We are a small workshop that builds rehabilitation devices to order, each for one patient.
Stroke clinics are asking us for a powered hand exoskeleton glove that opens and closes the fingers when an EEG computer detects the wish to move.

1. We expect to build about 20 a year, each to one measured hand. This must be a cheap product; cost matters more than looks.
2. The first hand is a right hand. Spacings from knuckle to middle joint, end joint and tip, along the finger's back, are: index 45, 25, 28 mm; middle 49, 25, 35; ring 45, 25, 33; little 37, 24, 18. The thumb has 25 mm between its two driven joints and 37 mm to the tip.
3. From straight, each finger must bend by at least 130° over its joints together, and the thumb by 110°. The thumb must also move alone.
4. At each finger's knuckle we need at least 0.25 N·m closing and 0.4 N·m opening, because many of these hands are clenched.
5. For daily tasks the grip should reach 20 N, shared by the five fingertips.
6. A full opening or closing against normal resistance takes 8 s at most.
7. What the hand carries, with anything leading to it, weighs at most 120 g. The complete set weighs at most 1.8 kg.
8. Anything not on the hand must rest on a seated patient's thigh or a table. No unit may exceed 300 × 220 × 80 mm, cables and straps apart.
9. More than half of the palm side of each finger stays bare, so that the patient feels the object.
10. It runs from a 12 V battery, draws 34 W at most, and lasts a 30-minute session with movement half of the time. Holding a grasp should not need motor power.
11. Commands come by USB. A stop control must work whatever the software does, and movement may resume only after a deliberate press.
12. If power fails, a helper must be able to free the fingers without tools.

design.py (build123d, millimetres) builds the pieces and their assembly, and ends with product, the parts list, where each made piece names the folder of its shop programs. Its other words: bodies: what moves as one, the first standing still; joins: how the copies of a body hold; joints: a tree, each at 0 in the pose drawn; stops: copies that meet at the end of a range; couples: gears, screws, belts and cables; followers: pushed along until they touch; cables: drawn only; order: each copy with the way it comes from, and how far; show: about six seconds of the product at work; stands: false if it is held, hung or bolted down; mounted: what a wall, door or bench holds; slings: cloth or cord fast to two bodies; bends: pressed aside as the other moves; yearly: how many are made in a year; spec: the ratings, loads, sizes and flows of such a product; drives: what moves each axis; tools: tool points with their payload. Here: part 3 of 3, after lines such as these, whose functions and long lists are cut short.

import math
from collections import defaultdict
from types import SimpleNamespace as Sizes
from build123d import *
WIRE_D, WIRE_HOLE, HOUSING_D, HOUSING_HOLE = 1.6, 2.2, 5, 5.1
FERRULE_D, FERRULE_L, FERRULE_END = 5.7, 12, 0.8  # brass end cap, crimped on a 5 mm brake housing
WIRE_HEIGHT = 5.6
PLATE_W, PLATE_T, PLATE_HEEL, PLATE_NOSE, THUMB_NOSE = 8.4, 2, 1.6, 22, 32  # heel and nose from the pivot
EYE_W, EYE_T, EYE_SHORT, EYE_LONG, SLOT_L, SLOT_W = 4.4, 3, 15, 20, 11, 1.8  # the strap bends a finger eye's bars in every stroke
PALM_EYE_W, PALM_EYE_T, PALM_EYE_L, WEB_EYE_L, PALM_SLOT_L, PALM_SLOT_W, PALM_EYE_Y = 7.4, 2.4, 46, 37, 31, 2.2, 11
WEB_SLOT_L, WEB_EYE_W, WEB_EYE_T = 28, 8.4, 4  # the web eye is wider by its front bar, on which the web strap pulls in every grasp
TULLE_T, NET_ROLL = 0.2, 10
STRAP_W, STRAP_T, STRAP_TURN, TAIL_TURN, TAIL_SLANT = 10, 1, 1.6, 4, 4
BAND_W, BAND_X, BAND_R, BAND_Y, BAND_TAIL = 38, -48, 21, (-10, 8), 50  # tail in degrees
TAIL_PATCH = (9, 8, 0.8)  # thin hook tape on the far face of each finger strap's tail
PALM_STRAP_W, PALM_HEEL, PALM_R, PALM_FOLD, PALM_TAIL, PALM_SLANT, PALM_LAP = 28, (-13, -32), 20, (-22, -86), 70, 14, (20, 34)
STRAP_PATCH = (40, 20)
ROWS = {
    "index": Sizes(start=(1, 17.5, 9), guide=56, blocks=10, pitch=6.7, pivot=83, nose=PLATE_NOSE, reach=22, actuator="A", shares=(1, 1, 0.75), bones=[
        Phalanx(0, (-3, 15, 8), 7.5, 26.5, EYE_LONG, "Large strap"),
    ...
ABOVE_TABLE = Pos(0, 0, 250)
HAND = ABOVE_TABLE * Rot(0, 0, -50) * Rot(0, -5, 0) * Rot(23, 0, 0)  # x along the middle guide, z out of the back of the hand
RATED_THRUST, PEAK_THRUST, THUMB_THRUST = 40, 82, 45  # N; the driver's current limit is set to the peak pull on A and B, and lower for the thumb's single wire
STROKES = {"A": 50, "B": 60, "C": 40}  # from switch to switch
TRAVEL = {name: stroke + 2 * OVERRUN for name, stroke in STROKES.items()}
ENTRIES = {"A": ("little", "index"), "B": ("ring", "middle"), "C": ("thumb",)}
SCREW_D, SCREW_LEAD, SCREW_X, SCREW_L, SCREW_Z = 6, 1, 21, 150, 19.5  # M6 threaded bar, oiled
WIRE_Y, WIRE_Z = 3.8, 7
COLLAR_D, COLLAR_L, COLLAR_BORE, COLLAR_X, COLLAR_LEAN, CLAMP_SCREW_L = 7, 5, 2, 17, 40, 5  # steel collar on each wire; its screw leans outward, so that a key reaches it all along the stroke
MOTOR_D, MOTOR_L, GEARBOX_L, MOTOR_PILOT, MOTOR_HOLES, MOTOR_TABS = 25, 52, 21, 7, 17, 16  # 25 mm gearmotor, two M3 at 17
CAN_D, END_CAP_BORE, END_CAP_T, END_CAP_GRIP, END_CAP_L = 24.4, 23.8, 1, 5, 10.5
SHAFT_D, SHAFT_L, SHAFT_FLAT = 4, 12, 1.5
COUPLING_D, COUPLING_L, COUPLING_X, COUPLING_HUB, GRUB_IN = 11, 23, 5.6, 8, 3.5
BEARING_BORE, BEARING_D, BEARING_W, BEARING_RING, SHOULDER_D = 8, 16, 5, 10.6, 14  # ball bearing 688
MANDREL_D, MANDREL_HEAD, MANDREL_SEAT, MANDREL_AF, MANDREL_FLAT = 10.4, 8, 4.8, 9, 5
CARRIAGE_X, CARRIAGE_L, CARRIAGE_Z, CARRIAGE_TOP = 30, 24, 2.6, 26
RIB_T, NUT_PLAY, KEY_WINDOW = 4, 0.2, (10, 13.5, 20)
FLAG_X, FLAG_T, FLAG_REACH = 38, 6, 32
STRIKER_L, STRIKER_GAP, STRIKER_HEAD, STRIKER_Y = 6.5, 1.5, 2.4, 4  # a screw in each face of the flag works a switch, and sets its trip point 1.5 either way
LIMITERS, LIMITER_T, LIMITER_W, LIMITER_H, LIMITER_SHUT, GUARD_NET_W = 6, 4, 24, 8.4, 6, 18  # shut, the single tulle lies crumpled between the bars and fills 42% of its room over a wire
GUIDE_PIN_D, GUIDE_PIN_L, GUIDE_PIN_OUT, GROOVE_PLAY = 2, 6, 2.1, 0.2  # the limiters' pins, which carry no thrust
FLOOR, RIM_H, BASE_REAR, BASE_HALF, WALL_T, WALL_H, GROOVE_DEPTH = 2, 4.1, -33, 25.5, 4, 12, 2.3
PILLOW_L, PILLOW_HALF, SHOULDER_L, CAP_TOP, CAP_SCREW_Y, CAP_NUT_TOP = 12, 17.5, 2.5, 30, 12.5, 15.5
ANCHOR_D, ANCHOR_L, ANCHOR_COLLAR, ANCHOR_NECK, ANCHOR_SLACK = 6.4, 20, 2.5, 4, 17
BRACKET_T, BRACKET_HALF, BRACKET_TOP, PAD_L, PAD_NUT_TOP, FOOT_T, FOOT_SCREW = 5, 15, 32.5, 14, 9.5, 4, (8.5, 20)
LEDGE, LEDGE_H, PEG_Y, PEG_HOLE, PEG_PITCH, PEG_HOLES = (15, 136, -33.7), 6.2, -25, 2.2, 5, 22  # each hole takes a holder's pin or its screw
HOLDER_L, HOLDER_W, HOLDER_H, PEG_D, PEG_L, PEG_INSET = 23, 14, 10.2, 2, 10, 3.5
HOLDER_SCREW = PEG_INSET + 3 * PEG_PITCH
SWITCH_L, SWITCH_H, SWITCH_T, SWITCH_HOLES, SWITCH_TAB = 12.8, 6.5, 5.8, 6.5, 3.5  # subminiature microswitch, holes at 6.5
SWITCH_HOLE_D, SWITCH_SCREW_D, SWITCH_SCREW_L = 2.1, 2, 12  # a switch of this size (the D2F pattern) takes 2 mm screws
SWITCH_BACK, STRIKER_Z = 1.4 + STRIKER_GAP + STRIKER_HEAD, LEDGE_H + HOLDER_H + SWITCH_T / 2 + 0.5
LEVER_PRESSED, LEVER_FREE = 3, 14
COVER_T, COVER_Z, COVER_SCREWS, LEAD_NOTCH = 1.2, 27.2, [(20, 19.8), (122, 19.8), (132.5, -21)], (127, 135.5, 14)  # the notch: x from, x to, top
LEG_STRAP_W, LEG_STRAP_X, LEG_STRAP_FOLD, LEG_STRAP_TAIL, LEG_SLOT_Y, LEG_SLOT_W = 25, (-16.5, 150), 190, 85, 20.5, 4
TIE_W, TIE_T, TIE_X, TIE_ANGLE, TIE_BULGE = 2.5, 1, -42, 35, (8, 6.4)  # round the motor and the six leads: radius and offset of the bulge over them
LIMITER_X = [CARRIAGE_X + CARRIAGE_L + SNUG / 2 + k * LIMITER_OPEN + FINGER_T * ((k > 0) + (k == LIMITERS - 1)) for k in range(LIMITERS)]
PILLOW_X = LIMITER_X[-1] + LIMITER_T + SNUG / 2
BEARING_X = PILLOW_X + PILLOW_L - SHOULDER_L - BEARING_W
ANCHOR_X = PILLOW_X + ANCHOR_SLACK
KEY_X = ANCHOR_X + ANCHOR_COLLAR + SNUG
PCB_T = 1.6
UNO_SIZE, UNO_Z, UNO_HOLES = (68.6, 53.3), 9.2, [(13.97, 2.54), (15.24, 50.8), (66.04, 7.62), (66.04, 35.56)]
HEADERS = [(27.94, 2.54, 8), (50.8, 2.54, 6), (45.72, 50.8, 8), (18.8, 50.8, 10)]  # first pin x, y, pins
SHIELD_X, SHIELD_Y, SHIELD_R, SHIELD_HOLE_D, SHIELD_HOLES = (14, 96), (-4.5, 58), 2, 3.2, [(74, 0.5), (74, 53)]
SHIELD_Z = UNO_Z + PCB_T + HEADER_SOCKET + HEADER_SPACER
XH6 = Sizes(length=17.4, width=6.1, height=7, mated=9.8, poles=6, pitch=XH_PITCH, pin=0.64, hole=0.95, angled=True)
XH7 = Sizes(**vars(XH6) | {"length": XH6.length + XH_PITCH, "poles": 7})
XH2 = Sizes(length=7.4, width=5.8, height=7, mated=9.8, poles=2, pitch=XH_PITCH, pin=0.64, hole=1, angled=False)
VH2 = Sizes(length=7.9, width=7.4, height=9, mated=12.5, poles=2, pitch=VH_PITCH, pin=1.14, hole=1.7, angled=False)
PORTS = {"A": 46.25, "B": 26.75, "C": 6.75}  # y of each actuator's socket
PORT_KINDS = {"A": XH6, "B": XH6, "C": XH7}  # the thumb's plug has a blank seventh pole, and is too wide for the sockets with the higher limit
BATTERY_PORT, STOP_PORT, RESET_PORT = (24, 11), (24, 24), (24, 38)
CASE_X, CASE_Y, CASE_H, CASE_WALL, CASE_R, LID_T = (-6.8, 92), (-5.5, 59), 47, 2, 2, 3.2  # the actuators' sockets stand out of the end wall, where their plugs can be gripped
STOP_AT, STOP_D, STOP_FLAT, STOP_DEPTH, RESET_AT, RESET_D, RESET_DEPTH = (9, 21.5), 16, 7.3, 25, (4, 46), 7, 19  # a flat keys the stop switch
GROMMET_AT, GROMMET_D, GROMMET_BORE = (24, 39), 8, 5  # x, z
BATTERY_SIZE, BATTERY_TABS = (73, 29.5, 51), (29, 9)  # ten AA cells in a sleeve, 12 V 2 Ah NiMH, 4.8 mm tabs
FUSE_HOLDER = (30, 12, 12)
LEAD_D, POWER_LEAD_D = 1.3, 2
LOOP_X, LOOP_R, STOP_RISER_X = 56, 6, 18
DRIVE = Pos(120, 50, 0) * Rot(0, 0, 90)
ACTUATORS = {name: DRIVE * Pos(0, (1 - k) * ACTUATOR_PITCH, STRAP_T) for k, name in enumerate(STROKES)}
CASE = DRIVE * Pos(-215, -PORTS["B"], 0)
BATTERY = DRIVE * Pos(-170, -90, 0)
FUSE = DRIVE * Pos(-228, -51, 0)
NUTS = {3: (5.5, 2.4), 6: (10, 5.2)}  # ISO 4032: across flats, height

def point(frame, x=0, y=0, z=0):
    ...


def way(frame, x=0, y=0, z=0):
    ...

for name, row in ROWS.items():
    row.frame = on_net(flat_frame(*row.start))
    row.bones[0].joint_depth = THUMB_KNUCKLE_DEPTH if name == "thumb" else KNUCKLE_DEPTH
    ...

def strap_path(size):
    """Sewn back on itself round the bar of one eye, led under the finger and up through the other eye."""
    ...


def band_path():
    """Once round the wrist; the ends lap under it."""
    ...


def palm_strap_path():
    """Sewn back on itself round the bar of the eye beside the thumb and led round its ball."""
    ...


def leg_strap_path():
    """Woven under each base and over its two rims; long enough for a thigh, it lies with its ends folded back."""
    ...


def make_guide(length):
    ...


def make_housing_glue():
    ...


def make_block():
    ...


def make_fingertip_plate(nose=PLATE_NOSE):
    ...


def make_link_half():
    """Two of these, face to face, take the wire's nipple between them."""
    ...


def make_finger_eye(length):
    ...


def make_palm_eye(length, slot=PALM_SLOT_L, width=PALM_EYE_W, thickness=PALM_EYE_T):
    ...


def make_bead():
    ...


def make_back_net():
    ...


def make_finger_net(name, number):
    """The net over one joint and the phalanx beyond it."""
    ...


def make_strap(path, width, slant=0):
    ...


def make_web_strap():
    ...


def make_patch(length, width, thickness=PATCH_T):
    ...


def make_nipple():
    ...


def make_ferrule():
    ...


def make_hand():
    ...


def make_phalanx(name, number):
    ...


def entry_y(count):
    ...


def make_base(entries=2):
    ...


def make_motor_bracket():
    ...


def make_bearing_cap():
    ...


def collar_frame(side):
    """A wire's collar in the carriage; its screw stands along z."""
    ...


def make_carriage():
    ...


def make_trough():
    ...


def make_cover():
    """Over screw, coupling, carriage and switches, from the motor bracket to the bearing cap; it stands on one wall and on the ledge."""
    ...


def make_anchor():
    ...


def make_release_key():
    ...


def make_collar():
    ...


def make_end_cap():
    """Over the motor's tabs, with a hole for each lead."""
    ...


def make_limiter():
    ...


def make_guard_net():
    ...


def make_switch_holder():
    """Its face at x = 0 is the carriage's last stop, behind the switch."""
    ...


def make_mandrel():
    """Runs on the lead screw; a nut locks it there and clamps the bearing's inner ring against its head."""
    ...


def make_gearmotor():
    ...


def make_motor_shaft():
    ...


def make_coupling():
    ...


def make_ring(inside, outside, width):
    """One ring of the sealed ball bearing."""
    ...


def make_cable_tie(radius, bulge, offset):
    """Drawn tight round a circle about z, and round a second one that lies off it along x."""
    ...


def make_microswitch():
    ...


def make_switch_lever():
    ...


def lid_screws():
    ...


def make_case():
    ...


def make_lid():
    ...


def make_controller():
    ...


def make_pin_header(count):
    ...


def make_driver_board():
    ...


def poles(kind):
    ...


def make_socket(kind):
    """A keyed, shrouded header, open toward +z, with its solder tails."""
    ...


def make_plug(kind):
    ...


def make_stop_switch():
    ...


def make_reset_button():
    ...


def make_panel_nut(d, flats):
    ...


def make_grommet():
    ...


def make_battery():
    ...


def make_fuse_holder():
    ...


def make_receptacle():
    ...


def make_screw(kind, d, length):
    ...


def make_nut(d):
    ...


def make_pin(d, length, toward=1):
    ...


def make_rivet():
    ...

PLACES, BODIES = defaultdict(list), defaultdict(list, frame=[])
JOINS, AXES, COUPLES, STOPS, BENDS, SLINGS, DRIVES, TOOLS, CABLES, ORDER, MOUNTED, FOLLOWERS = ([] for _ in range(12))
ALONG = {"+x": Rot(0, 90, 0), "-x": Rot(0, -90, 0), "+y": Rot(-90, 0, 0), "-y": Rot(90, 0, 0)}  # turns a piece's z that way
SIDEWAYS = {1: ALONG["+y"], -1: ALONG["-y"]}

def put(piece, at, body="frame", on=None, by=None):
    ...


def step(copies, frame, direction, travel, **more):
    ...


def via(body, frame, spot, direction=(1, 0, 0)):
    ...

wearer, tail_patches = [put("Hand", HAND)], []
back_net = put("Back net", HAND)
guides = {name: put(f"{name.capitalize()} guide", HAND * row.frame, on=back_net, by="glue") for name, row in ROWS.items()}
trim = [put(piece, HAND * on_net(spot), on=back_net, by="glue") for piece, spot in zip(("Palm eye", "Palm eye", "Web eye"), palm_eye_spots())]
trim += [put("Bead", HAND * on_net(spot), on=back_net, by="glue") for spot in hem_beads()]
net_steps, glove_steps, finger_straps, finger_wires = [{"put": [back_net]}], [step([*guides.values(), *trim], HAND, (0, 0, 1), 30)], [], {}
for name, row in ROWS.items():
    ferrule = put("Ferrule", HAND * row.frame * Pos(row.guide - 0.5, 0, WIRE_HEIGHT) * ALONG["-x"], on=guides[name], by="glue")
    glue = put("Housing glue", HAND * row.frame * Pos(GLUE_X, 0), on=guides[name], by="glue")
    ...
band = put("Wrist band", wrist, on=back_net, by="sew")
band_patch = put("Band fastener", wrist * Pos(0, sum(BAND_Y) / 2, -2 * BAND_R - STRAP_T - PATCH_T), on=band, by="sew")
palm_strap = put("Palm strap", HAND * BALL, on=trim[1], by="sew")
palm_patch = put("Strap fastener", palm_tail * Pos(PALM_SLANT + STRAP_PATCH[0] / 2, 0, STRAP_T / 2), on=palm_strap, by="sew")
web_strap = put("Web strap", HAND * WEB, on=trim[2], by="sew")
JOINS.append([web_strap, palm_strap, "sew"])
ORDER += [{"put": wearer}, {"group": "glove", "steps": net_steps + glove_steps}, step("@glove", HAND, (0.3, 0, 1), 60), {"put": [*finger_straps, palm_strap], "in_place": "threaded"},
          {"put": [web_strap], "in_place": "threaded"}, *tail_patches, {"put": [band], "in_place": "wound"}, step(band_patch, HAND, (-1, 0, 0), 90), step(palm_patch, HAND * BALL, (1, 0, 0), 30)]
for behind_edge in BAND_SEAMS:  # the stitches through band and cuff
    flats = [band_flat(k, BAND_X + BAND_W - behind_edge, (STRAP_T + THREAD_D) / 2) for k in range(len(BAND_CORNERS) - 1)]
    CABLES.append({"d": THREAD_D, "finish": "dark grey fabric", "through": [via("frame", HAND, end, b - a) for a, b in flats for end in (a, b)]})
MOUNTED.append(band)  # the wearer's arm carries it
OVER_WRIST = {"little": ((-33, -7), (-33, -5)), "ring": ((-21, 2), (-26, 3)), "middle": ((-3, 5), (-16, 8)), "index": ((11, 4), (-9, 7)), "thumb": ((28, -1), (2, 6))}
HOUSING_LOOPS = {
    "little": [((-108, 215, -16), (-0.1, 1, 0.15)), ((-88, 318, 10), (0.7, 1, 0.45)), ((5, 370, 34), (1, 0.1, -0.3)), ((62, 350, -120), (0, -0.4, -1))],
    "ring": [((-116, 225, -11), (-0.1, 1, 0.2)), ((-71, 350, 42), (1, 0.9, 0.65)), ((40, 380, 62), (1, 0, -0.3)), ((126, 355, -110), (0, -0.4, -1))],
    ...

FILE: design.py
def place_actuator(name, at):
    stroke, drive, rotor, slider = TRAVEL[name], f"actuator {name}", f"screw {name}", f"carriage {name}"
    axle = lambda x: at * Pos(x, 0, SCREW_Z)
    entries = list(zip(ENTRIES[name], entry_y(2)))
    base = put("Actuator base" if len(entries) == 2 else "Thumb actuator base", at)
    steps = [{"put": [base]}]
    for side in (-1, 1):
        nuts = [put("Nut M3", at * Pos(x, side * y, top - NUTS[3][1]) * Rot(0, 0, 90)) for x, y, top in ((*FOOT_SCREW, PAD_NUT_TOP), (PILLOW_X + PILLOW_L / 2, CAP_SCREW_Y, CAP_NUT_TOP))]
        steps.append(step(nuts, at, (0, side, 0), 15))
    # carriage, with the concertina hooked to it
    seat = at * Pos(CARRIAGE_X, 0)
    carriage = put("Carriage", seat, slider)
    # the limiters' guide pins lie captive between the grooves' bottoms; the press only keeps them in for fitting
    pin = lambda holder, x, side, body: put("Guide pin", at * Pos(x, side * (LIMITER_W / 2 + GUIDE_PIN_OUT - GUIDE_PIN_L), WIRE_Z) * SIDEWAYS[side], body, holder, "press")
    build, strikers = [{"put": [carriage]}], []
    for side in (-1, 1):
        head = Pos(FLAG_X + FLAG_T / 2 + side * (FLAG_T / 2 + STRIKER_GAP), PEG_Y + side * STRIKER_Y, STRIKER_Z) * Rot(0, side * 90, 0)
        strikers.append(put("Striker screw", at * head, slider))
    anchors, guard_bodies = [], [slider, *[f"limiter {name}{k}" for k in range(2, LIMITERS)], "frame"]
    for finger, y in entries:
        collar = seat * collar_frame(math.copysign(1, y))
        build += [step(put("Wire collar", collar, slider), at, (0, 0, -1), 12),
                  step(put("Wire clamp screw", collar * Pos(0, 0, WIRE_D / 2 + CLAMP_SCREW_L), slider), collar, (0, 0, 1), 20)]
        anchors.append(put("Housing anchor", at * Pos(ANCHOR_X, y, WIRE_Z) * ALONG["+x"]))
        guide, guide_l = HAND * ROWS[finger].frame * Pos(0, 0, WIRE_HEIGHT), ROWS[finger].guide
        on_band, behind = OVER_WRIST[finger]
        run = [via("frame", at, (ANCHOR_X + ANCHOR_L - FERRULE_L, y, WIRE_Z)), via("frame", at, (ANCHOR_X + ANCHOR_L + 5, y, WIRE_Z)),
               *[via("frame", ABOVE_TABLE, spot, -Vector(direction)) for spot, direction in reversed(HOUSING_LOOPS[finger])],
               via("frame", HAND, (BAND_X - BAND_W, *behind), (1, (on_band[0] - behind[0]) / 60, 0)),
               via("frame", HAND, (BAND_X + BAND_W / 2 * (finger != "thumb"), *on_band), way(HAND.inverse() * guide, x=1)), via("frame", guide, (-6, 0, 0)), via("frame", guide, (guide_l - 0.5 - FERRULE_END, 0, 0))]
        guarded = [via(body, at, (x + LIMITER_T / 2, y, WIRE_Z)) for body, x in zip(guard_bodies, LIMITER_X)]
        CABLES.append({"d": HOUSING_D, "finish": "black plastic", "through": run})
        CABLES.append({"d": WIRE_D, "finish": "stainless steel", "through": [via(slider, seat, (1, y, WIRE_Z))] + guarded + run + finger_wires[finger]})
    nets = [put("Guard net", at * Pos(LIMITER_X[0], 0, z)) for z in (WIRE_Z - LIMITER_H / 2 - TULLE_T, WIRE_Z + LIMITER_H / 2)]
    SLINGS.extend([net, "frame", slider] for net in nets)
    limiters, pins = [], {-1: [], 1: []}
    for k, x in enumerate(LIMITER_X):
        body = guard_bodies[k]
        limiters.append(put("Limiter", at * Pos(x + LIMITER_T / 2, 0, WIRE_Z), body))
        for side in pins:
            pins[side].append(pin(limiters[-1], x + LIMITER_T / 2, side, body))
        if body in (slider, "frame"):
            JOINS.extend([limiters[-1], net, "glue"] for net in nets)
        else:
            share = 1 - k / (LIMITERS - 1)
            AXES.append({"name": body, "type": "slide", "on": "frame", "moves": body, "at": point(at, x + LIMITER_T / 2, 0, WIRE_Z), "axis": way(at, x=1), "range": [0, stroke * share], "slack": True})
            COUPLES.append({"follows": body, "drive": drive, "ratio": share, "cable": True})
    guard = [{"put": nets[:1]}, step(limiters, at, (0, 0, 1), 15), step(nets[1], at, (0, 0, 1), 10), *[step(row, at, (0, side, 0), 10) for side, row in pins.items()]]
    build += [{"group": f"concertina {name}", "steps": guard}, step(f"@concertina {name}", at, (0, 0, -1), 15)]
    steps += [{"group": slider, "steps": build}, step(f"@{slider}", at, (-1, 0, 0), PILLOW_X - BASE_REAR + 5),
              step(put("Trough", at, on=base, by="glue"), at, (-1, 0, 0), PILLOW_X - BASE_REAR + 5)]
    # bearing, screw and motor; all machine screws and the lock nut go in with a threadlocker that is safe on plastics
    rings = [put("Bearing inner ring", axle(BEARING_X) * ALONG["+x"], rotor), put("Bearing outer ring", axle(BEARING_X) * ALONG["+x"])]
    mandrel = put("Mandrel", axle(BEARING_X) * ALONG["+x"], rotor)
    screw = put("Lead screw", axle(SCREW_X + SCREW_L) * ALONG["+x"], rotor)
    screw_nuts = [put("Nut M6", axle(CARRIAGE_X + (CARRIAGE_L - NUTS[6][1] + side * (RIB_T + NUT_PLAY + NUTS[6][1])) / 2) * ALONG["+x"], slider) for side in (1, -1)]
    spindle = [{"put": [mandrel]}, step(rings, at, (1, 0, 0), 10), step(screw, at, (-1, 0, 0), 30), step(put("Nut M6", axle(BEARING_X + BEARING_W) * ALONG["+x"], rotor), at, (1, 0, 0), 25),
               *[step(nut, at, (-1, 0, 0), 35) for nut in screw_nuts], step(put("Coupling", axle(COUPLING_X), rotor), at, (-1, 0, 0), 15)]
    steps += [{"group": f"spindle {name}", "steps": spindle}, step(f"@spindle {name}", at, (0, 0, 1), 25), step(put("Bearing cap", at), at, (0, 0, 1), 30),
              step([put("Cap screw", at * Pos(PILLOW_X + PILLOW_L / 2, side * CAP_SCREW_Y, CAP_TOP)) for side in (-1, 1)], at, (0, 0, 1), 25)]
    bracket, motor, shaft = put("Motor bracket", at), put("Gearmotor", axle(0)), put("Gearmotor shaft", axle(0), rotor)
    motor_screws = [put("Motor screw", axle(BRACKET_T) * Pos(0, side * MOTOR_HOLES / 2) * ALONG["+x"]) for side in (-1, 1)]
    grubs = [put("Coupling screw", axle(COUPLING_X + x) * Pos(0, 0, r + 3), rotor) for x, r in ((GRUB_IN, SHAFT_FLAT), (COUPLING_L - GRUB_IN, SCREW_D / 2))]
    steps += [{"group": f"motor {name}", "steps": [{"put": [bracket]}, step([motor, shaft], at, (-1, 0, 0), 20), step(motor_screws, at, (1, 0, 0), 12)]},
              step(f"@motor {name}", at, (-1, 0, 0), 50),
              step([put("Bracket screw", at * Pos(FOOT_SCREW[0], side * FOOT_SCREW[1], WALL_H + FOOT_T)) for side in (-1, 1)], at, (0, 0, 1), 20), step(grubs, at, (0, 0, 1), 10),
              step(put("Motor end cap", axle(END_CAP_GRIP - MOTOR_L), on=motor, by="press"), at, (-1, 0, 0), 15),
              step(anchors, at, (1, 0, 0), 20), step(put("Release key", at * Pos(KEY_X, 0), on=base, by="snap"), at, (0, 0, 1), 15)]
    # limit switches; the rear one is pressed. A cable tie holds all six leads to the motor
    port = CASE * Pos(SHIELD_X[1] + XH6.mated - XH6.height, PORTS[name], SHIELD_Z + PCB_T + 3)
    pole = lambda k: via("frame", port, (0, poles(PORT_KINDS[name])[k], 0), (-1, 0, 0))
    lane = lambda x, y, z: via("frame", at, (x, y, z), (-1, 0, 0))
    tie = axle(TIE_X) * Rot(90 - TIE_ANGLE, 0, 0)
    on_can = lambda k, x, heading=-1, lift=0.85: via("frame", tie * Rot((2.5 - k) * 7, 0, 0), (x, 0, CAN_D / 2 + lift), (heading, 0, 0))
    holders, switches = [], []
    for end, (holder_at, lever) in enumerate(((Pos(FLAG_X, PEG_Y, LEDGE_H) * Rot(0, 0, 180), LEVER_PRESSED), (Pos(FLAG_X + FLAG_T + stroke, PEG_Y, LEDGE_H), LEVER_FREE))):
        holder, top = put("Switch holder", at * holder_at), at * holder_at * Pos(SWITCH_BACK, 0, HOLDER_H)
        peg = put("Holder pin", at * holder_at * Pos(PEG_INSET, 0, -PEG_L / 2), on=holder, by="press")
        root, arm = top * Pos(-0.5, 1 - SWITCH_L / 2), f"{('rear', 'front')[end]} switch {name}"
        switch = [put("Microswitch", top), put("Microswitch lever", root * Rot(0, 0, lever), arm)]
        screws = [put("Switch screw", top * Pos(SWITCH_H - 1.5, side * SWITCH_HOLES / 2, SWITCH_T)) for side in (-1, 1)]
        holders += [{"group": holder, "steps": [{"put": [holder]}, step(peg, at, (0, 0, -1), 10)]}, step(f"@{holder}", at, (0, 0, 1), 30), step(strikers[end], at, (2 * end - 1, 0, 0), 10)]
        switches += [step(switch, at, (0, 0, 1), 15), step([*screws, put("Holder screw", at * holder_at * Pos(HOLDER_SCREW, 0, HOLDER_H))], at, (0, 0, 1), 20)]
        STOPS.append({"joint": drive, "at": end * stroke, "between": [carriage, holder]})
        AXES.append({"name": arm, "type": "hinge", "on": "frame", "moves": arm, "at": point(root, z=SWITCH_T / 2), "axis": way(at, z=1), "range": [LEVER_PRESSED - 1 - lever, LEVER_FREE - lever]})
        FOLLOWERS.append({"joint": arm, "between": [switch[1], strikers[end]], "toward": 1})
        for k, y in enumerate((5, -5)):
            tab = via("frame", top, (SWITCH_H + SWITCH_TAB, y, SWITCH_T / 2))
            number, outside, low = k + 2 * (1 - end), LEDGE[2] - 1.5, 2.5 + 1.6 * k
            if end:  # the front switch's leads leave by the cover's notch and run back along the ledge
                x = LEAD_NOTCH[1] - 2 - 2 * k
                turn = [via("frame", at, (x - 5, PEG_Y - 3 - 2 * k, STRIKER_Z + 1), (1, -0.3 * (1 - k), -0.2)), via("frame", at, (x, LEDGE[2] + 3, 13), (0, -0.5, -1))]
                back = [*turn, via("frame", at, (x - 2, outside, LEDGE_H + 2), (-1, -0.3, -1)), lane(LEAD_NOTCH[0] - 6, outside, low), lane(LEDGE[0], outside, low)]
            else:
                back = [lane(x, PEG_Y - y, STRIKER_Z + 0.5) for x in (PAD_L, 0)]
            CABLES.append({"d": LEAD_D, "finish": "yellow plastic" if end else "blue plastic", "through": [tab, *back, on_can(number, 4), on_can(number, -10, lift=2), pole(number)]})
    for k, colour in enumerate(("red", "black")):
        y = (k - 0.5) * MOTOR_TABS
        folded = [lane(-MOTOR_L - 6, y, SCREW_Z), via("frame", at, (-MOTOR_L - 12, y / 2 - 3, SCREW_Z + 6), (0, -3 - y / 2, 6)), on_can(4 + k, -15, 1, 2), on_can(4 + k, -6, 1, 2), on_can(4 + k, 3, 1), via("frame", tie * Rot((-1.5 - k) * 7, 0, 0), (9, 0, CAN_D / 2 + 6), (0, 0, 1)), on_can(4 + k, 2, lift=11)]
        CABLES.append({"d": LEAD_D + 0.2, "finish": f"{colour} plastic", "through": [lane(-MOTOR_L - 4, y, SCREW_Z), *folded, pole(4 + k)]})
    steps += [*holders, *switches, {"put": [put("Motor tie", tie * ALONG["-x"], on=motor, by="tie")], "in_place": "tied"}, step(put("Cover", at), at, (0, 0, 1), 30),
              step([put("Case screw", at * Pos(*spot, COVER_Z + COVER_T)) for spot in COVER_SCREWS], at, (0, 0, 1), 15)]
    AXES.append({"name": drive, "type": "slide", "on": "frame", "moves": slider, "at": point(seat, CARRIAGE_L / 2, 0, SCREW_Z), "axis": way(at, x=1), "range": [0, stroke]})
    AXES.append({"name": rotor, "type": "hinge", "on": "frame", "moves": rotor, "at": point(axle(BEARING_X + BEARING_W / 2)), "axis": way(at, x=1)})
    COUPLES.extend({"follows": rotor, "drive": drive, "ratio": -360 / SCREW_LEAD, "between": [screw, nut]} for nut in screw_nuts)
    DRIVES.append({"joint": drive, "by": [motor, shaft], "rated": RATED_THRUST, "peak": PEAK_THRUST, "speed": 15})  # at 0.43 A, at the current limit, and running free; the thread locks itself
    return [{"group": drive, "steps": steps}, step(f"@{drive}", at, (0, 0, 1), 40)]


for name, at in ACTUATORS.items():
    ORDER += place_actuator(name, at)
leg_straps = [put("Leg strap", DRIVE * Pos(x, 0)) for x in LEG_STRAP_X]
leg_patches = [put("Strap fastener", DRIVE * Pos(x, LEG_STRAP_TAIL - LEG_STRAP_FOLD - 25, 4 * STRAP_T) * Rot(0, 0, 90), on=strap, by="sew") for x, strap in zip(LEG_STRAP_X, leg_straps)]
ORDER += [{"put": leg_straps, "in_place": "threaded"}, step(leg_patches, DRIVE, (0, 0, 1), 20)]


def lid_loop(port, kind, side, toward):
    """The slack of a lead from the lid: out on one side of its plug, round, and back over its pole. The two leads of a plug lie one above the other."""
    bend = LOOP_R + POWER_LEAD_D * (side < 0)
    level, x, out = CASE * Pos(0, port[1], SHIELD_Z + PCB_T + kind.mated + bend), port[0] + side * kind.pitch / 2 + bend, toward * 2 * LOOP_R
    return [via("frame", level, (x, out, 0)), via("frame", level, (LOOP_X, out, 0)), via("frame", level, (LOOP_X + LOOP_R, out / 2, 0), (0, -toward, 0)),
            via("frame", level, (LOOP_X, 0, 0), (-1, 0, 0)), via("frame", level, (x, 0, 0), (-1, 0, 0))]


# Controller
UP, shield_top, lid_at = (0, 0, 1), CASE * Pos(0, 0, SHIELD_Z + PCB_T), CASE * Pos(0, 0, CASE_H)
case, controller, driver = put("Case", CASE), put("Controller board", CASE * Pos(0, 0, UNO_Z)), put("Driver board", CASE * Pos(0, 0, SHIELD_Z))
headers = [put(f"Pin header {count}", CASE * Pos(x, y, SHIELD_Z), on=driver, by="solder") for x, y, count in HEADERS]
outer = [("Thumb" if PORT_KINDS[name] is XH7 else "Actuator", shield_top * Pos(SHIELD_X[1] - XH6.height, y, XH6.width / 2) * ALONG["+x"] * Rot(0, 0, 90)) for name, y in PORTS.items()]
inner = [("Power", shield_top * Pos(*BATTERY_PORT)), ("Power", shield_top * Pos(*STOP_PORT)), ("Button", shield_top * Pos(*RESET_PORT))]
sockets = [put(f"{kind} socket", at, on=driver, by="solder") for kind, at in outer + inner]
plugs = [put(f"{kind} plug", at, on=socket, by="press") for (kind, at), socket in zip(outer + inner, sockets)]
lid = put("Lid", lid_at)
buttons = [put(piece, lid_at * Pos(*spot, LID_T)) for piece, spot in (("Stop switch", STOP_AT), ("Reset button", RESET_AT))]
button_nuts = [put(piece, lid_at * Pos(*spot)) for piece, spot in (("Stop switch nut", STOP_AT), ("Reset button nut", RESET_AT))]
grommet_at = CASE * Pos(GROMMET_AT[0], CASE_Y[0], GROMMET_AT[1])
battery = put("Battery", BATTERY)
tab_at = [BATTERY * Pos(side * BATTERY_TABS[0], BATTERY_TABS[1] + 4, BATTERY_SIZE[2] + 3.6) for side in (-1, 1)]
ORDER += [step(case, CASE, UP, 50), step(put("Grommet", grommet_at * ALONG["-y"]), CASE, (0, -1, 0), 10), step(controller, CASE, UP, 50),
          step([put("Case screw", CASE * Pos(x, y, UNO_Z + PCB_T)) for x, y in UNO_HOLES[::3] + UNO_HOLES[2:3]], CASE, UP, 50),
          {"group": "driver", "steps": [{"put": [driver]}, step(headers, CASE, (0, 0, -1), 10), step(sockets, CASE, UP, 10)]}, step("@driver", CASE, UP, 40),
          step([put("Case screw", shield_top * Pos(*spot)) for spot in SHIELD_HOLES], CASE, UP, 35), step(plugs[3:], CASE, UP, 30),
          {"put": [put("Lead tie", grommet_at * Pos(-POWER_LEAD_D / 2 - 0.1, 3.8) * ALONG["+y"])], "in_place": "tied"},
          {"group": "lid", "steps": [{"put": [lid]}, step(buttons, CASE, UP, 30), step(button_nuts, CASE, (0, 0, -1), 30)]}, step("@lid", CASE, UP, 30),
          step([put("Case screw", lid_at * Pos(*spot, LID_T)) for spot in lid_screws()], CASE, UP, 15), step(plugs[:3], CASE, (1, 0, 0), 15),
          step(battery, BATTERY, UP, 60), step(put("Fuse holder", FUSE), FUSE, UP, 30), step([put("Tab receptacle", at, on=battery, by="press") for at in tab_at], BATTERY, (0, 1, 0), 10)]
for side, tab, colour in zip((-1, 1), tab_at, ("red", "black")):
    plug_top = lambda spot, kind: via("frame", shield_top * Pos(*spot), (side * kind.pitch / 2, 0, kind.mated), (0, 0, -1))
    through_wall = [via("frame", grommet_at, (side * 1.1, y, 0), (0, 1, 0)) for y in (-6, 6)]
    lead = [via("frame", tab, (0, y, 0), (0, 1, 0)) for y in (0, 9.5)]
    if colour == "red":
        fuse_end = lambda end: via("frame", FUSE, (end * FUSE_HOLDER[0] / 2, 0, FUSE_HOLDER[2] / 2))
        CABLES.append({"d": POWER_LEAD_D, "finish": "red plastic", "through": [*lead, via("frame", FUSE, (0, 2, 50), (-1, 0, -0.4)), via("frame", FUSE, (-32, 0, 20), (0, 0, -1)), fuse_end(-1)]})
        lead = [fuse_end(1), via("frame", FUSE, (33, -3, 24), (0.2, 0, 1))]
    CABLES.append({"d": POWER_LEAD_D, "finish": f"{colour} plastic", "through": [*lead, *through_wall, plug_top(BATTERY_PORT, VH2)]})
    stop_tab = via("frame", lid_at * Pos(*STOP_AT, LID_T), (1.4, side * 3, 1 - STOP_DEPTH))
    riser = via("frame", shield_top, (STOP_RISER_X, STOP_AT[1] + side * 5, VH2.mated - 1), (0, side * 0.4, 1))
    reset_tab = via("frame", lid_at * Pos(*RESET_AT, LID_T), (0.8, side * 1.8, 1 - RESET_DEPTH))
    CABLES.append({"d": POWER_LEAD_D, "finish": "red plastic", "through": [stop_tab, riser, *lid_loop(STOP_PORT, VH2, side, side), plug_top(STOP_PORT, VH2)]})
    CABLES.append({"d": LEAD_D, "finish": "green plastic", "through": [reset_tab, *lid_loop(RESET_PORT, XH2, side, 1), plug_top(RESET_PORT, XH2)]})


def copies(piece, shape):
    return [at * shape for at in PLACES[piece]]


if __name__ == "__main__":
    assembly = Compound(children=[
        *copies("Back net", make_back_net()),  # Back net
        *copies("Index first net", make_finger_net("index", 0)),  # Index first net
        *copies("Index second net", make_finger_net("index", 1)),  # Index second net
        *copies("Index third net", make_finger_net("index", 2)),  # Index third net
        *copies("Middle first net", make_finger_net("middle", 0)),  # Middle first net
        *copies("Middle second net", make_finger_net("middle", 1)),  # Middle second net
        *copies("Middle third net", make_finger_net("middle", 2)),  # Middle third net
        *copies("Ring first net", make_finger_net("ring", 0)),  # Ring first net
        *copies("Ring second net", make_finger_net("ring", 1)),  # Ring second net
        *copies("Ring third net", make_finger_net("ring", 2)),  # Ring third net
        *copies("Little first net", make_finger_net("little", 0)),  # Little first net
        *copies("Little second net", make_finger_net("little", 1)),  # Little second net
        *copies("Little third net", make_finger_net("little", 2)),  # Little third net
        *copies("Thumb first net", make_finger_net("thumb", 0)),  # Thumb first net
        *copies("Thumb second net", make_finger_net("thumb", 1)),  # Thumb second net
        *copies("Index guide", make_guide(ROWS["index"].guide)),  # Index guide
        *copies("Middle guide", make_guide(ROWS["middle"].guide)),  # Middle guide
        *copies("Ring guide", make_guide(ROWS["ring"].guide)),  # Ring guide
        *copies("Little guide", make_guide(ROWS["little"].guide)),  # Little guide
        *copies("Thumb guide", make_guide(ROWS["thumb"].guide)),  # Thumb guide
        *copies("Housing glue", make_housing_glue()),  # Housing glue
        *copies("Block", make_block()),  # Block
        *copies("Fingertip plate", make_fingertip_plate()),  # Fingertip plate
        *copies("Thumb plate", make_fingertip_plate(THUMB_NOSE)),  # Thumb plate
        *copies("Link half", make_link_half()),  # Link half
        *copies("Finger eye", make_finger_eye(EYE_SHORT)),  # Finger eye
        *copies("Long finger eye", make_finger_eye(EYE_LONG)),  # Long finger eye
        *copies("Palm eye", make_palm_eye(PALM_EYE_L)),  # Palm eye
        *copies("Web eye", make_palm_eye(WEB_EYE_L, WEB_SLOT_L, WEB_EYE_W, WEB_EYE_T)),  # Web eye
        *copies("Bead", make_bead()),  # Bead
        *copies("Large strap", make_strap(strap_path("Large strap"), STRAP_W, TAIL_SLANT)),  # Large strap
        *copies("Medium strap", make_strap(strap_path("Medium strap"), STRAP_W, TAIL_SLANT)),  # Medium strap
        *copies("Small strap", make_strap(strap_path("Small strap"), STRAP_W, TAIL_SLANT)),  # Small strap
        *copies("Long large strap", make_strap(strap_path("Long large strap"), STRAP_W, TAIL_SLANT)),  # Long large strap
        *copies("Long medium strap", make_strap(strap_path("Long medium strap"), STRAP_W, TAIL_SLANT)),  # Long medium strap
        *copies("Long small strap", make_strap(strap_path("Long small strap"), STRAP_W, TAIL_SLANT)),  # Long small strap
        *copies("Wrist band", make_strap(band_path(), BAND_W)),  # Wrist band
        *copies("Palm strap", make_strap(palm_strap_path(), PALM_STRAP_W, PALM_SLANT)),  # Palm strap
        *copies("Web strap", make_web_strap()),  # Web strap
        *copies("Leg strap", make_strap(leg_strap_path(), LEG_STRAP_W)),  # Leg strap
        *copies("Band fastener", make_patch(BAND_W - 4, 16)),  # Band fastener
        *copies("Strap fastener", make_patch(*STRAP_PATCH)),  # Strap fastener
        *copies("Finger fastener", make_patch(*TAIL_PATCH)),  # Finger fastener
        *copies("Link pin", make_rivet()),  # Link pin
        *copies("Wire nipple", make_nipple()),  # Wire nipple
        *copies("Ferrule", make_ferrule()),  # Ferrule
        *copies("Actuator base", make_base()),  # Actuator base
        *copies("Thumb actuator base", make_base(entries=1)),  # Thumb actuator base
        *copies("Bearing cap", make_bearing_cap()),  # Bearing cap
        *copies("Carriage", make_carriage()),  # Carriage
        *copies("Limiter", make_limiter()),  # Limiter
        *copies("Switch holder", make_switch_holder()),  # Switch holder
        *copies("Motor bracket", make_motor_bracket()),  # Motor bracket
        *copies("Trough", make_trough()),  # Trough
        *copies("Cover", make_cover()),  # Cover
        *copies("Release key", make_release_key()),  # Release key
        *copies("Housing anchor", make_anchor()),  # Housing anchor
        *copies("Guard net", make_guard_net()),  # Guard net
        *copies("Mandrel", make_mandrel()),  # Mandrel
        *copies("Gearmotor", make_gearmotor()),  # Gearmotor
        *copies("Gearmotor shaft", make_motor_shaft()),  # Gearmotor shaft
        *copies("Coupling", make_coupling()),  # Coupling
        *copies("Lead screw", make_pin(SCREW_D, SCREW_L, toward=-1)),  # Lead screw
        *copies("Bearing inner ring", make_ring(BEARING_BORE, BEARING_RING, BEARING_W)),  # Bearing inner ring
        *copies("Bearing outer ring", make_ring(BEARING_RING + 0.1, BEARING_D, BEARING_W)),  # Bearing outer ring
        *copies("Nut M6", make_nut(6)),  # Nut M6
        *copies("Nut M3", make_nut(3)),  # Nut M3
        *copies("Cap screw", make_screw("cap", 3, 20)),  # Cap screw
        *copies("Bracket screw", make_screw("cap", 3, 10)),  # Bracket screw
        *copies("Motor screw", make_screw("sunk", 3, 10)),  # Motor screw
        *copies("Wire clamp screw", make_screw("set", 3, CLAMP_SCREW_L)),  # Wire clamp screw
        *copies("Striker screw", make_screw("pan", 2.9, STRIKER_L)),  # Striker screw
        *copies("Coupling screw", make_screw("set", 3, 3)),  # Coupling screw
        *copies("Switch screw", make_screw("pan", SWITCH_SCREW_D, SWITCH_SCREW_L)),  # Switch screw
        *copies("Holder screw", make_screw("pan", 2.9, 16)),  # Holder screw
        *copies("Case screw", make_screw("pan", 2.9, 9.5)),  # Case screw
        *copies("Guide pin", make_pin(GUIDE_PIN_D, GUIDE_PIN_L)),  # Guide pin
        *copies("Holder pin", make_pin(PEG_D, PEG_L)),  # Holder pin
        *copies("Wire collar", make_collar()),  # Wire collar
        *copies("Motor end cap", make_end_cap()),  # Motor end cap
        *copies("Motor tie", make_cable_tie(CAN_D / 2, *TIE_BULGE)),  # Motor tie
        *copies("Lead tie", make_cable_tie(*[POWER_LEAD_D / 2 + 0.05] * 2, POWER_LEAD_D + 0.2)),  # Lead tie
        *copies("Microswitch", make_microswitch()),  # Microswitch
        *copies("Microswitch lever", make_switch_lever()),  # Microswitch lever
        *copies("Case", make_case()),  # Case
        *copies("Lid", make_lid()),  # Lid
        *copies("Driver board", make_driver_board()),  # Driver board
        *copies("Controller board", make_controller()),  # Controller board
        *copies("Pin header 6", make_pin_header(6)),  # Pin header 6
        *copies("Pin header 8", make_pin_header(8)),  # Pin header 8
        *copies("Pin header 10", make_pin_header(10)),  # Pin header 10
        *copies("Actuator socket", make_socket(XH6)),  # Actuator socket
        *copies("Actuator plug", make_plug(XH6)),  # Actuator plug
        *copies("Thumb socket", make_socket(XH7)),  # Thumb socket
        *copies("Thumb plug", make_plug(XH7)),  # Thumb plug
        *copies("Power socket", make_socket(VH2)),  # Power socket
        *copies("Power plug", make_plug(VH2)),  # Power plug
        *copies("Button socket", make_socket(XH2)),  # Button socket
        *copies("Button plug", make_plug(XH2)),  # Button plug
        *copies("Stop switch", make_stop_switch()),  # Stop switch
        *copies("Stop switch nut", make_panel_nut(STOP_D, 19)),  # Stop switch nut
        *copies("Reset button", make_reset_button()),  # Reset button
        *copies("Reset button nut", make_panel_nut(RESET_D, 10)),  # Reset button nut
        *copies("Grommet", make_grommet()),  # Grommet
        *copies("Battery", make_battery()),  # Battery
        *copies("Fuse holder", make_fuse_holder()),  # Fuse holder
        *copies("Tab receptacle", make_receptacle()),  # Tab receptacle
        *copies("Hand", make_hand()),  # Hand
        *copies("Index first phalanx", make_phalanx("index", 0)),  # Index first phalanx
        *copies("Index second phalanx", make_phalanx("index", 1)),  # Index second phalanx
        *copies("Index third phalanx", make_phalanx("index", 2)),  # Index third phalanx
        *copies("Middle first phalanx", make_phalanx("middle", 0)),  # Middle first phalanx
        *copies("Middle second phalanx", make_phalanx("middle", 1)),  # Middle second phalanx
        *copies("Middle third phalanx", make_phalanx("middle", 2)),  # Middle third phalanx
        *copies("Ring first phalanx", make_phalanx("ring", 0)),  # Ring first phalanx
        *copies("Ring second phalanx", make_phalanx("ring", 1)),  # Ring second phalanx
        *copies("Ring third phalanx", make_phalanx("ring", 2)),  # Ring third phalanx
        *copies("Little first phalanx", make_phalanx("little", 0)),  # Little first phalanx
        *copies("Little second phalanx", make_phalanx("little", 1)),  # Little second phalanx
        *copies("Little third phalanx", make_phalanx("little", 2)),  # Little third phalanx
        *copies("Thumb first phalanx", make_phalanx("thumb", 0)),  # Thumb first phalanx
        *copies("Thumb second phalanx", make_phalanx("thumb", 1)),  # Thumb second phalanx
    ])

BLACK, ELASTIC, TULLE = "#2a2826 plastic", "#1c1a20 fabric", "#654b43 fabric"
WEARER = {"bought": "wearer's hand", "prop": True, "finish": "#e9b494 plastic"}  # no part of the product, and not bought
GEARMOTOR = "DC gear motor 25 mm, 12 V 12 W, spur gearbox 10:1, 900 rpm free, stalls at 0.08 N m and 1 A, output clockwise with plus on red"
CABLE_TIE = {"bought": "cable tie 2.5 mm", "material": "PA6", "finish": BLACK}
MICROSWITCH = "subminiature lever microswitch 1 A"
STOP_SWITCH = "latching stop switch 16 mm, normally closed, 5 A"


def made(folder, material="PLA", finish=BLACK):
    return {"folder": folder, "material": material, "finish": finish}


def tapped(d, pitch, start, end):
    return {"male": False, "d": d, "pitch": pitch, "from": start, "to": end}


product = {
    "name": "HERO hand rehabilitation exoskeleton",
    "yearly": 20,
    "pieces": {
        "Back net": made("back_net", "fabric", TULLE),
        "Index first net": made("index_first_net", "fabric", TULLE),
        "Index second net": made("index_second_net", "fabric", TULLE),
        "Index third net": made("index_third_net", "fabric", TULLE),
        "Middle first net": made("middle_first_net", "fabric", TULLE),
        "Middle second net": made("middle_second_net", "fabric", TULLE),
        "Middle third net": made("middle_third_net", "fabric", TULLE),
        "Ring first net": made("ring_first_net", "fabric", TULLE),
        "Ring second net": made("ring_second_net", "fabric", TULLE),
        "Ring third net": made("ring_third_net", "fabric", TULLE),
        "Little first net": made("little_first_net", "fabric", TULLE),
        "Little second net": made("little_second_net", "fabric", TULLE),
        "Little third net": made("little_third_net", "fabric", TULLE),
        "Thumb first net": made("thumb_first_net", "fabric", TULLE),
        "Thumb second net": made("thumb_second_net", "fabric", TULLE),
        "Index guide": made("index_guide"),
        "Middle guide": made("middle_guide"),
        "Ring guide": made("ring_guide"),
        "Little guide": made("little_guide"),
        "Thumb guide": made("thumb_guide"),
        "Block": made("block"),
        "Fingertip plate": made("fingertip_plate"),
        "Thumb plate": made("thumb_plate"),
        "Link half": made("link_half"),
        "Finger eye": made("finger_eye"),
        "Long finger eye": made("long_finger_eye"),
        "Palm eye": made("palm_eye"),
        "Web eye": made("web_eye"),
        "Bead": made("bead"),
        "Large strap": made("large_strap", "fabric", ELASTIC),
        "Medium strap": made("medium_strap", "fabric", ELASTIC),
        "Small strap": made("small_strap", "fabric", ELASTIC),
        "Long large strap": made("long_large_strap", "fabric", ELASTIC),
        "Long medium strap": made("long_medium_strap", "fabric", ELASTIC),
        "Long small strap": made("long_small_strap", "fabric", ELASTIC),
        "Wrist band": made("wrist_band", "fabric", ELASTIC),
        "Palm strap": made("palm_strap", "fabric", ELASTIC),
        "Web strap": made("web_strap", "fabric", ELASTIC),
        "Leg strap": made("leg_strap", "fabric", ELASTIC),
        "Band fastener": {"bought": "hook tape 16 mm", "material": "fabric", "finish": ELASTIC, "grams": 0.4},
        "Strap fastener": {"bought": "hook tape 20 mm", "material": "fabric", "finish": ELASTIC, "grams": 0.5},
        "Finger fastener": {"bought": "thin hook tape 8 mm", "material": "fabric", "finish": ELASTIC, "grams": 0.03},
        "Link pin": {"bought": "RIVET 2x8.4", "material": "copper", "finish": "copper"},
        "Wire nipple": {"bought": "bicycle brake inner wire 1.6 mm with barrel nipple 7 dia x 6", "material": "zinc", "finish": "zinc", "grams": 1.5},
        "Ferrule": {"bought": "ferrule for 5 mm brake housing", "material": "brass C260", "finish": "#2a2826 paint", "grams": 0.6},
        "Housing glue": {"bought": "clear epoxy resin adhesive", "material": "resin", "finish": "#403c3a plastic", "grams": 0.2},
        "Actuator base": made("actuator_base"),
        "Thumb actuator base": made("thumb_actuator_base"),
        "Bearing cap": made("bearing_cap"),
        "Carriage": made("carriage", "PETG", BLACK),
        "Limiter": made("limiter"),
        "Switch holder": made("switch_holder"),
        "Motor bracket": made("motor_bracket", "PETG", BLACK),
        "Trough": made("trough"),
        "Cover": made("cover"),
        "Release key": made("release_key", "PETG", "red plastic"),
        "Housing anchor": made("housing_anchor", "brass C260", "brass"),
        "Guard net": made("guard_net", "fabric", TULLE),
        "Mandrel": {**made("mandrel", "brass C360", "brass"), "threads": [tapped(SCREW_D, SCREW_LEAD, (0, 0, -MANDREL_HEAD), (0, 0, MANDREL_SEAT))]},
        "Gearmotor": {"bought": GEARMOTOR, "finish": "zinc steel", "grams": 88, "threads": [tapped(3, 0.5, (0, side * MOTOR_HOLES / 2, 0), (-6, side * MOTOR_HOLES / 2, 0)) for side in (-1, 1)]},
        "Gearmotor shaft": {"bought": GEARMOTOR, "finish": "steel", "grams": 2},
        "Coupling": {"bought": "universal coupling 11 x 23, bores 4 and 6", "material": "steel", "finish": "nickel", "grams": 12,
                     "threads": [tapped(3, 0.5, (x, 0, COUPLING_D / 2), (x, 0, d / 2)) for x, d in ((GRUB_IN, SHAFT_D), (COUPLING_L - GRUB_IN, SCREW_D))]},
        "Lead screw": {"bought": f"ROD M6x{SCREW_L}", "material": "stainless steel 304", "finish": "stainless steel"},
        "Bearing inner ring": {"bought": "BEARING 688"},
        "Bearing outer ring": {"bought": "BEARING 688"},
        "Nut M6": {"bought": "ISO4032 M6"},
        "Nut M3": {"bought": "ISO4032 M3"},
        "Cap screw": {"bought": "ISO4762 M3x20"},
        "Bracket screw": {"bought": "ISO4762 M3x10"},
        "Motor screw": {"bought": "ISO10642 M3x10"},
        "Wire clamp screw": {"bought": f"ISO4026 M3x{CLAMP_SCREW_L}"},
        "Striker screw": {"bought": f"TAPPING 2.9x{STRIKER_L}"},
        "Coupling screw": {"bought": "ISO4026 M3x3"},
        "Switch screw": {"bought": f"TAPPING {SWITCH_SCREW_D}x{SWITCH_SCREW_L}"},
        "Holder screw": {"bought": "TAPPING 2.9x16"},
        "Case screw": {"bought": "TAPPING 2.9x9.5"},
        "Guide pin": {"bought": "ISO2338 2x6"},
        "Holder pin": {"bought": "half-length grooved pin ISO 8745, 2 x 10", "material": "free-cutting steel 11SMnPb30", "finish": "zinc steel"},
        "Wire collar": {"bought": "shaft collar 2 x 7 x 5, tapped M3", "material": "steel", "finish": "nickel", "grams": 1.3, "threads": [tapped(3, 0.5, (0, 0, COLLAR_D / 2), (0, 0, 0))]},
        "Motor end cap": {"bought": "soft end cap, bore 23.8 mm", "material": "TPE", "finish": "black rubber", "grams": 1.5},
        "Motor tie": CABLE_TIE,
        "Lead tie": CABLE_TIE,
        "Microswitch": {"bought": MICROSWITCH, "finish": BLACK, "grams": 0.6},
        "Microswitch lever": {"bought": MICROSWITCH, "material": "stainless spring steel 301", "finish": "stainless steel"},
        "Case": made("case"),
        "Lid": made("lid"),
        "Driver board": made("driver_board", "FR4", "green plastic"),
        "Controller board": {"bought": "Arduino Uno R3 microcontroller board, 7 to 12 V", "finish": "#106070 plastic", "grams": 25},
        "Pin header 6": {"bought": "pin header 2.54 mm, 6 pins", "finish": BLACK, "grams": 0.5},
        "Pin header 8": {"bought": "pin header 2.54 mm, 8 pins", "finish": BLACK, "grams": 0.5},
        "Pin header 10": {"bought": "pin header 2.54 mm, 10 pins", "finish": BLACK, "grams": 0.5},
        "Actuator socket": {"bought": "JST XH socket, 6 poles, 3 A", "finish": "white plastic", "grams": 0.6},
        "Actuator plug": {"bought": "JST XH plug, 6 poles, 3 A", "finish": "white plastic", "grams": 0.6},
        "Thumb socket": {"bought": "JST XH socket, 7 poles, 3 A", "finish": "white plastic", "grams": 0.7},
        "Thumb plug": {"bought": "JST XH plug, 7 poles, 3 A", "finish": "white plastic", "grams": 0.7},
        "Power socket": {"bought": "JST VH socket, 2 poles, 10 A", "finish": "white plastic", "grams": 0.6},
        "Power plug": {"bought": "JST VH plug, 2 poles, 10 A", "finish": "white plastic", "grams": 0.6},
        "Button socket": {"bought": "JST XH socket, 2 poles, 3 A", "finish": "white plastic", "grams": 0.6},
        "Button plug": {"bought": "JST XH plug, 2 poles, 3 A", "finish": "white plastic", "grams": 0.6},
        "Stop switch": {"bought": STOP_SWITCH, "finish": "red plastic", "grams": 12, "threads": [{**tapped(STOP_D, 1, (0, 0, 0), (0, 0, -10)), "male": True}]},
        "Stop switch nut": {"bought": "panel nut M16x1", "finish": "nickel", "grams": 1.5, "threads": [tapped(STOP_D, 1, (0, 0, 0), (0, 0, -2.5))]},
        "Reset button": {"bought": "push button 7 mm, momentary, 1 A", "finish": "green plastic", "grams": 2, "threads": [{**tapped(RESET_D, 0.75, (0, 0, 0), (0, 0, -8)), "male": True}]},
        "Reset button nut": {"bought": "panel nut M7x0.75", "finish": "nickel", "grams": 0.7, "threads": [tapped(RESET_D, 0.75, (0, 0, 0), (0, 0, -2.5))]},
        "Grommet": {"bought": "cable grommet 8 x 5", "material": "rubber", "finish": "black rubber", "grams": 0.3},
        "Battery": {"bought": "NiMH battery pack 12 V 2 Ah, ten AA cells, made up with 4.8 mm tabs", "finish": "dark grey plastic", "grams": 300},
        "Fuse holder": {"bought": "in-line holder with mini blade fuse 3 A", "finish": "black rubber", "grams": 6},
        "Tab receptacle": {"bought": "insulated crimp receptacle 4.8 mm", "finish": "red plastic", "grams": 0.6},
        "Hand": WEARER,
        "Index first phalanx": WEARER,
        "Index second phalanx": WEARER,
        "Index third phalanx": WEARER,
        "Middle first phalanx": WEARER,
        "Middle second phalanx": WEARER,
        "Middle third phalanx": WEARER,
        "Ring first phalanx": WEARER,
        "Ring second phalanx": WEARER,
        "Ring third phalanx": WEARER,
        "Little first phalanx": WEARER,
        "Little second phalanx": WEARER,
        "Little third phalanx": WEARER,
        "Thumb first phalanx": WEARER,
        "Thumb second phalanx": WEARER,
    },
    "bodies": BODIES,
    "joins": JOINS,
    "joints": AXES,
    "couples": COUPLES,
    "stops": STOPS,
    "followers": FOLLOWERS,
    "bends": BENDS,
    "slings": SLINGS,
    "drives": DRIVES,
    "tools": TOOLS,
    # 12 V, 2.8 A at most: battery, 3 A fuse in the red lead, grommet and tie, J1, stop switch (J2). Behind it D1 feeds the controller's VIN.
    # 12 V for the motors: relay K1, which holds itself. The stop switch drops it, and it stays open when the stop is released, until the reset
    #   button (J3, green, also input D13) is pressed. Input D12 reads this rail, so that the controller drops its move and waits for the button.
    # Motors A to C: three DRV8231A bridges (U1 to U3), through poles 5 and 6 of J4 to J6 (red, black); J6, the thumb's, has seven poles. Each bridge mirrors its winding's
    #   current, while it drives and while it chops, into a resistor: 3.6 V an ampere. It holds that under its trimmer's volts (RV1 to RV3, 0.92 A at most).
    #   With the screw oiled, the trimmer is set against a load cell and sealed: a pull of PEAK_THRUST on A and B (about 0.81 A, 2.9 V), THUMB_THRUST on C (0.48 A, 1.7 V),
    #   which brings 28 N to a thumb wire that buckles at 35. On A and B the line that closes the fingers also draws the trimmer's feed down, to PUSH_THRUST at most (0.5 A, 1.8 V).
    #   The closing line makes pole 5 plus: the motor turns clockwise, seen from its shaft's end, and the right-hand screw drives the carriage toward the front switch.
    #   Inputs A0 to A2 read the mirrors: 0.3 s within 3% of the reading stored at that setting is a grasp, and the motor is braked. So is any run that lasts 10 s.
    # 5 V, 50 mA: the controller's regulator. It feeds the trimmers and pulls both inputs of each bridge high, which brakes it. The controller drives by pulling
    #   one low through the limit switch of that direction (poles 1 to 4 of J4 to J6; yellow front, blue rear; read back on D2, D4, D7, D8, A3, A4), so that a limit,
    #   a broken lead or a reset by its watchdog brakes the motor whatever the program does. The EEG computer plugs into the USB socket.
    "cables": CABLES,
    "order": ORDER,
    "show": [  # from switch to switch
        {"move": {"actuator A": 29, "actuator B": 36, "actuator C": 16}, "seconds": 1.5},  # a pinch
        {"move": {"actuator C": 1}, "seconds": 0.5},
        {"move": {"actuator A": 51, "actuator B": 61}, "seconds": 1},  # a fist
        {"move": {"actuator A": 1, "actuator B": 1}, "seconds": 1.5},
        {"move": {"actuator C": 41}, "seconds": 1},  # the thumb alone
        {"move": {"actuator C": 1}, "seconds": 1},
    ],
    "stands": False,  # it is worn
    "mounted": MOUNTED,
    "spec": {
        "grams": 1720,  # glove with cables 400, actuators with leg straps 825, controller with leads 185, battery with fuse 310
        "volts": 12,
        "watts": 34,
        "loads": [{"joint": f"actuator {name}", "newtons": PEAK_THRUST} for name in STROKES],  # the peak pull, at the current limit of A and B; C is set lower
    },
}
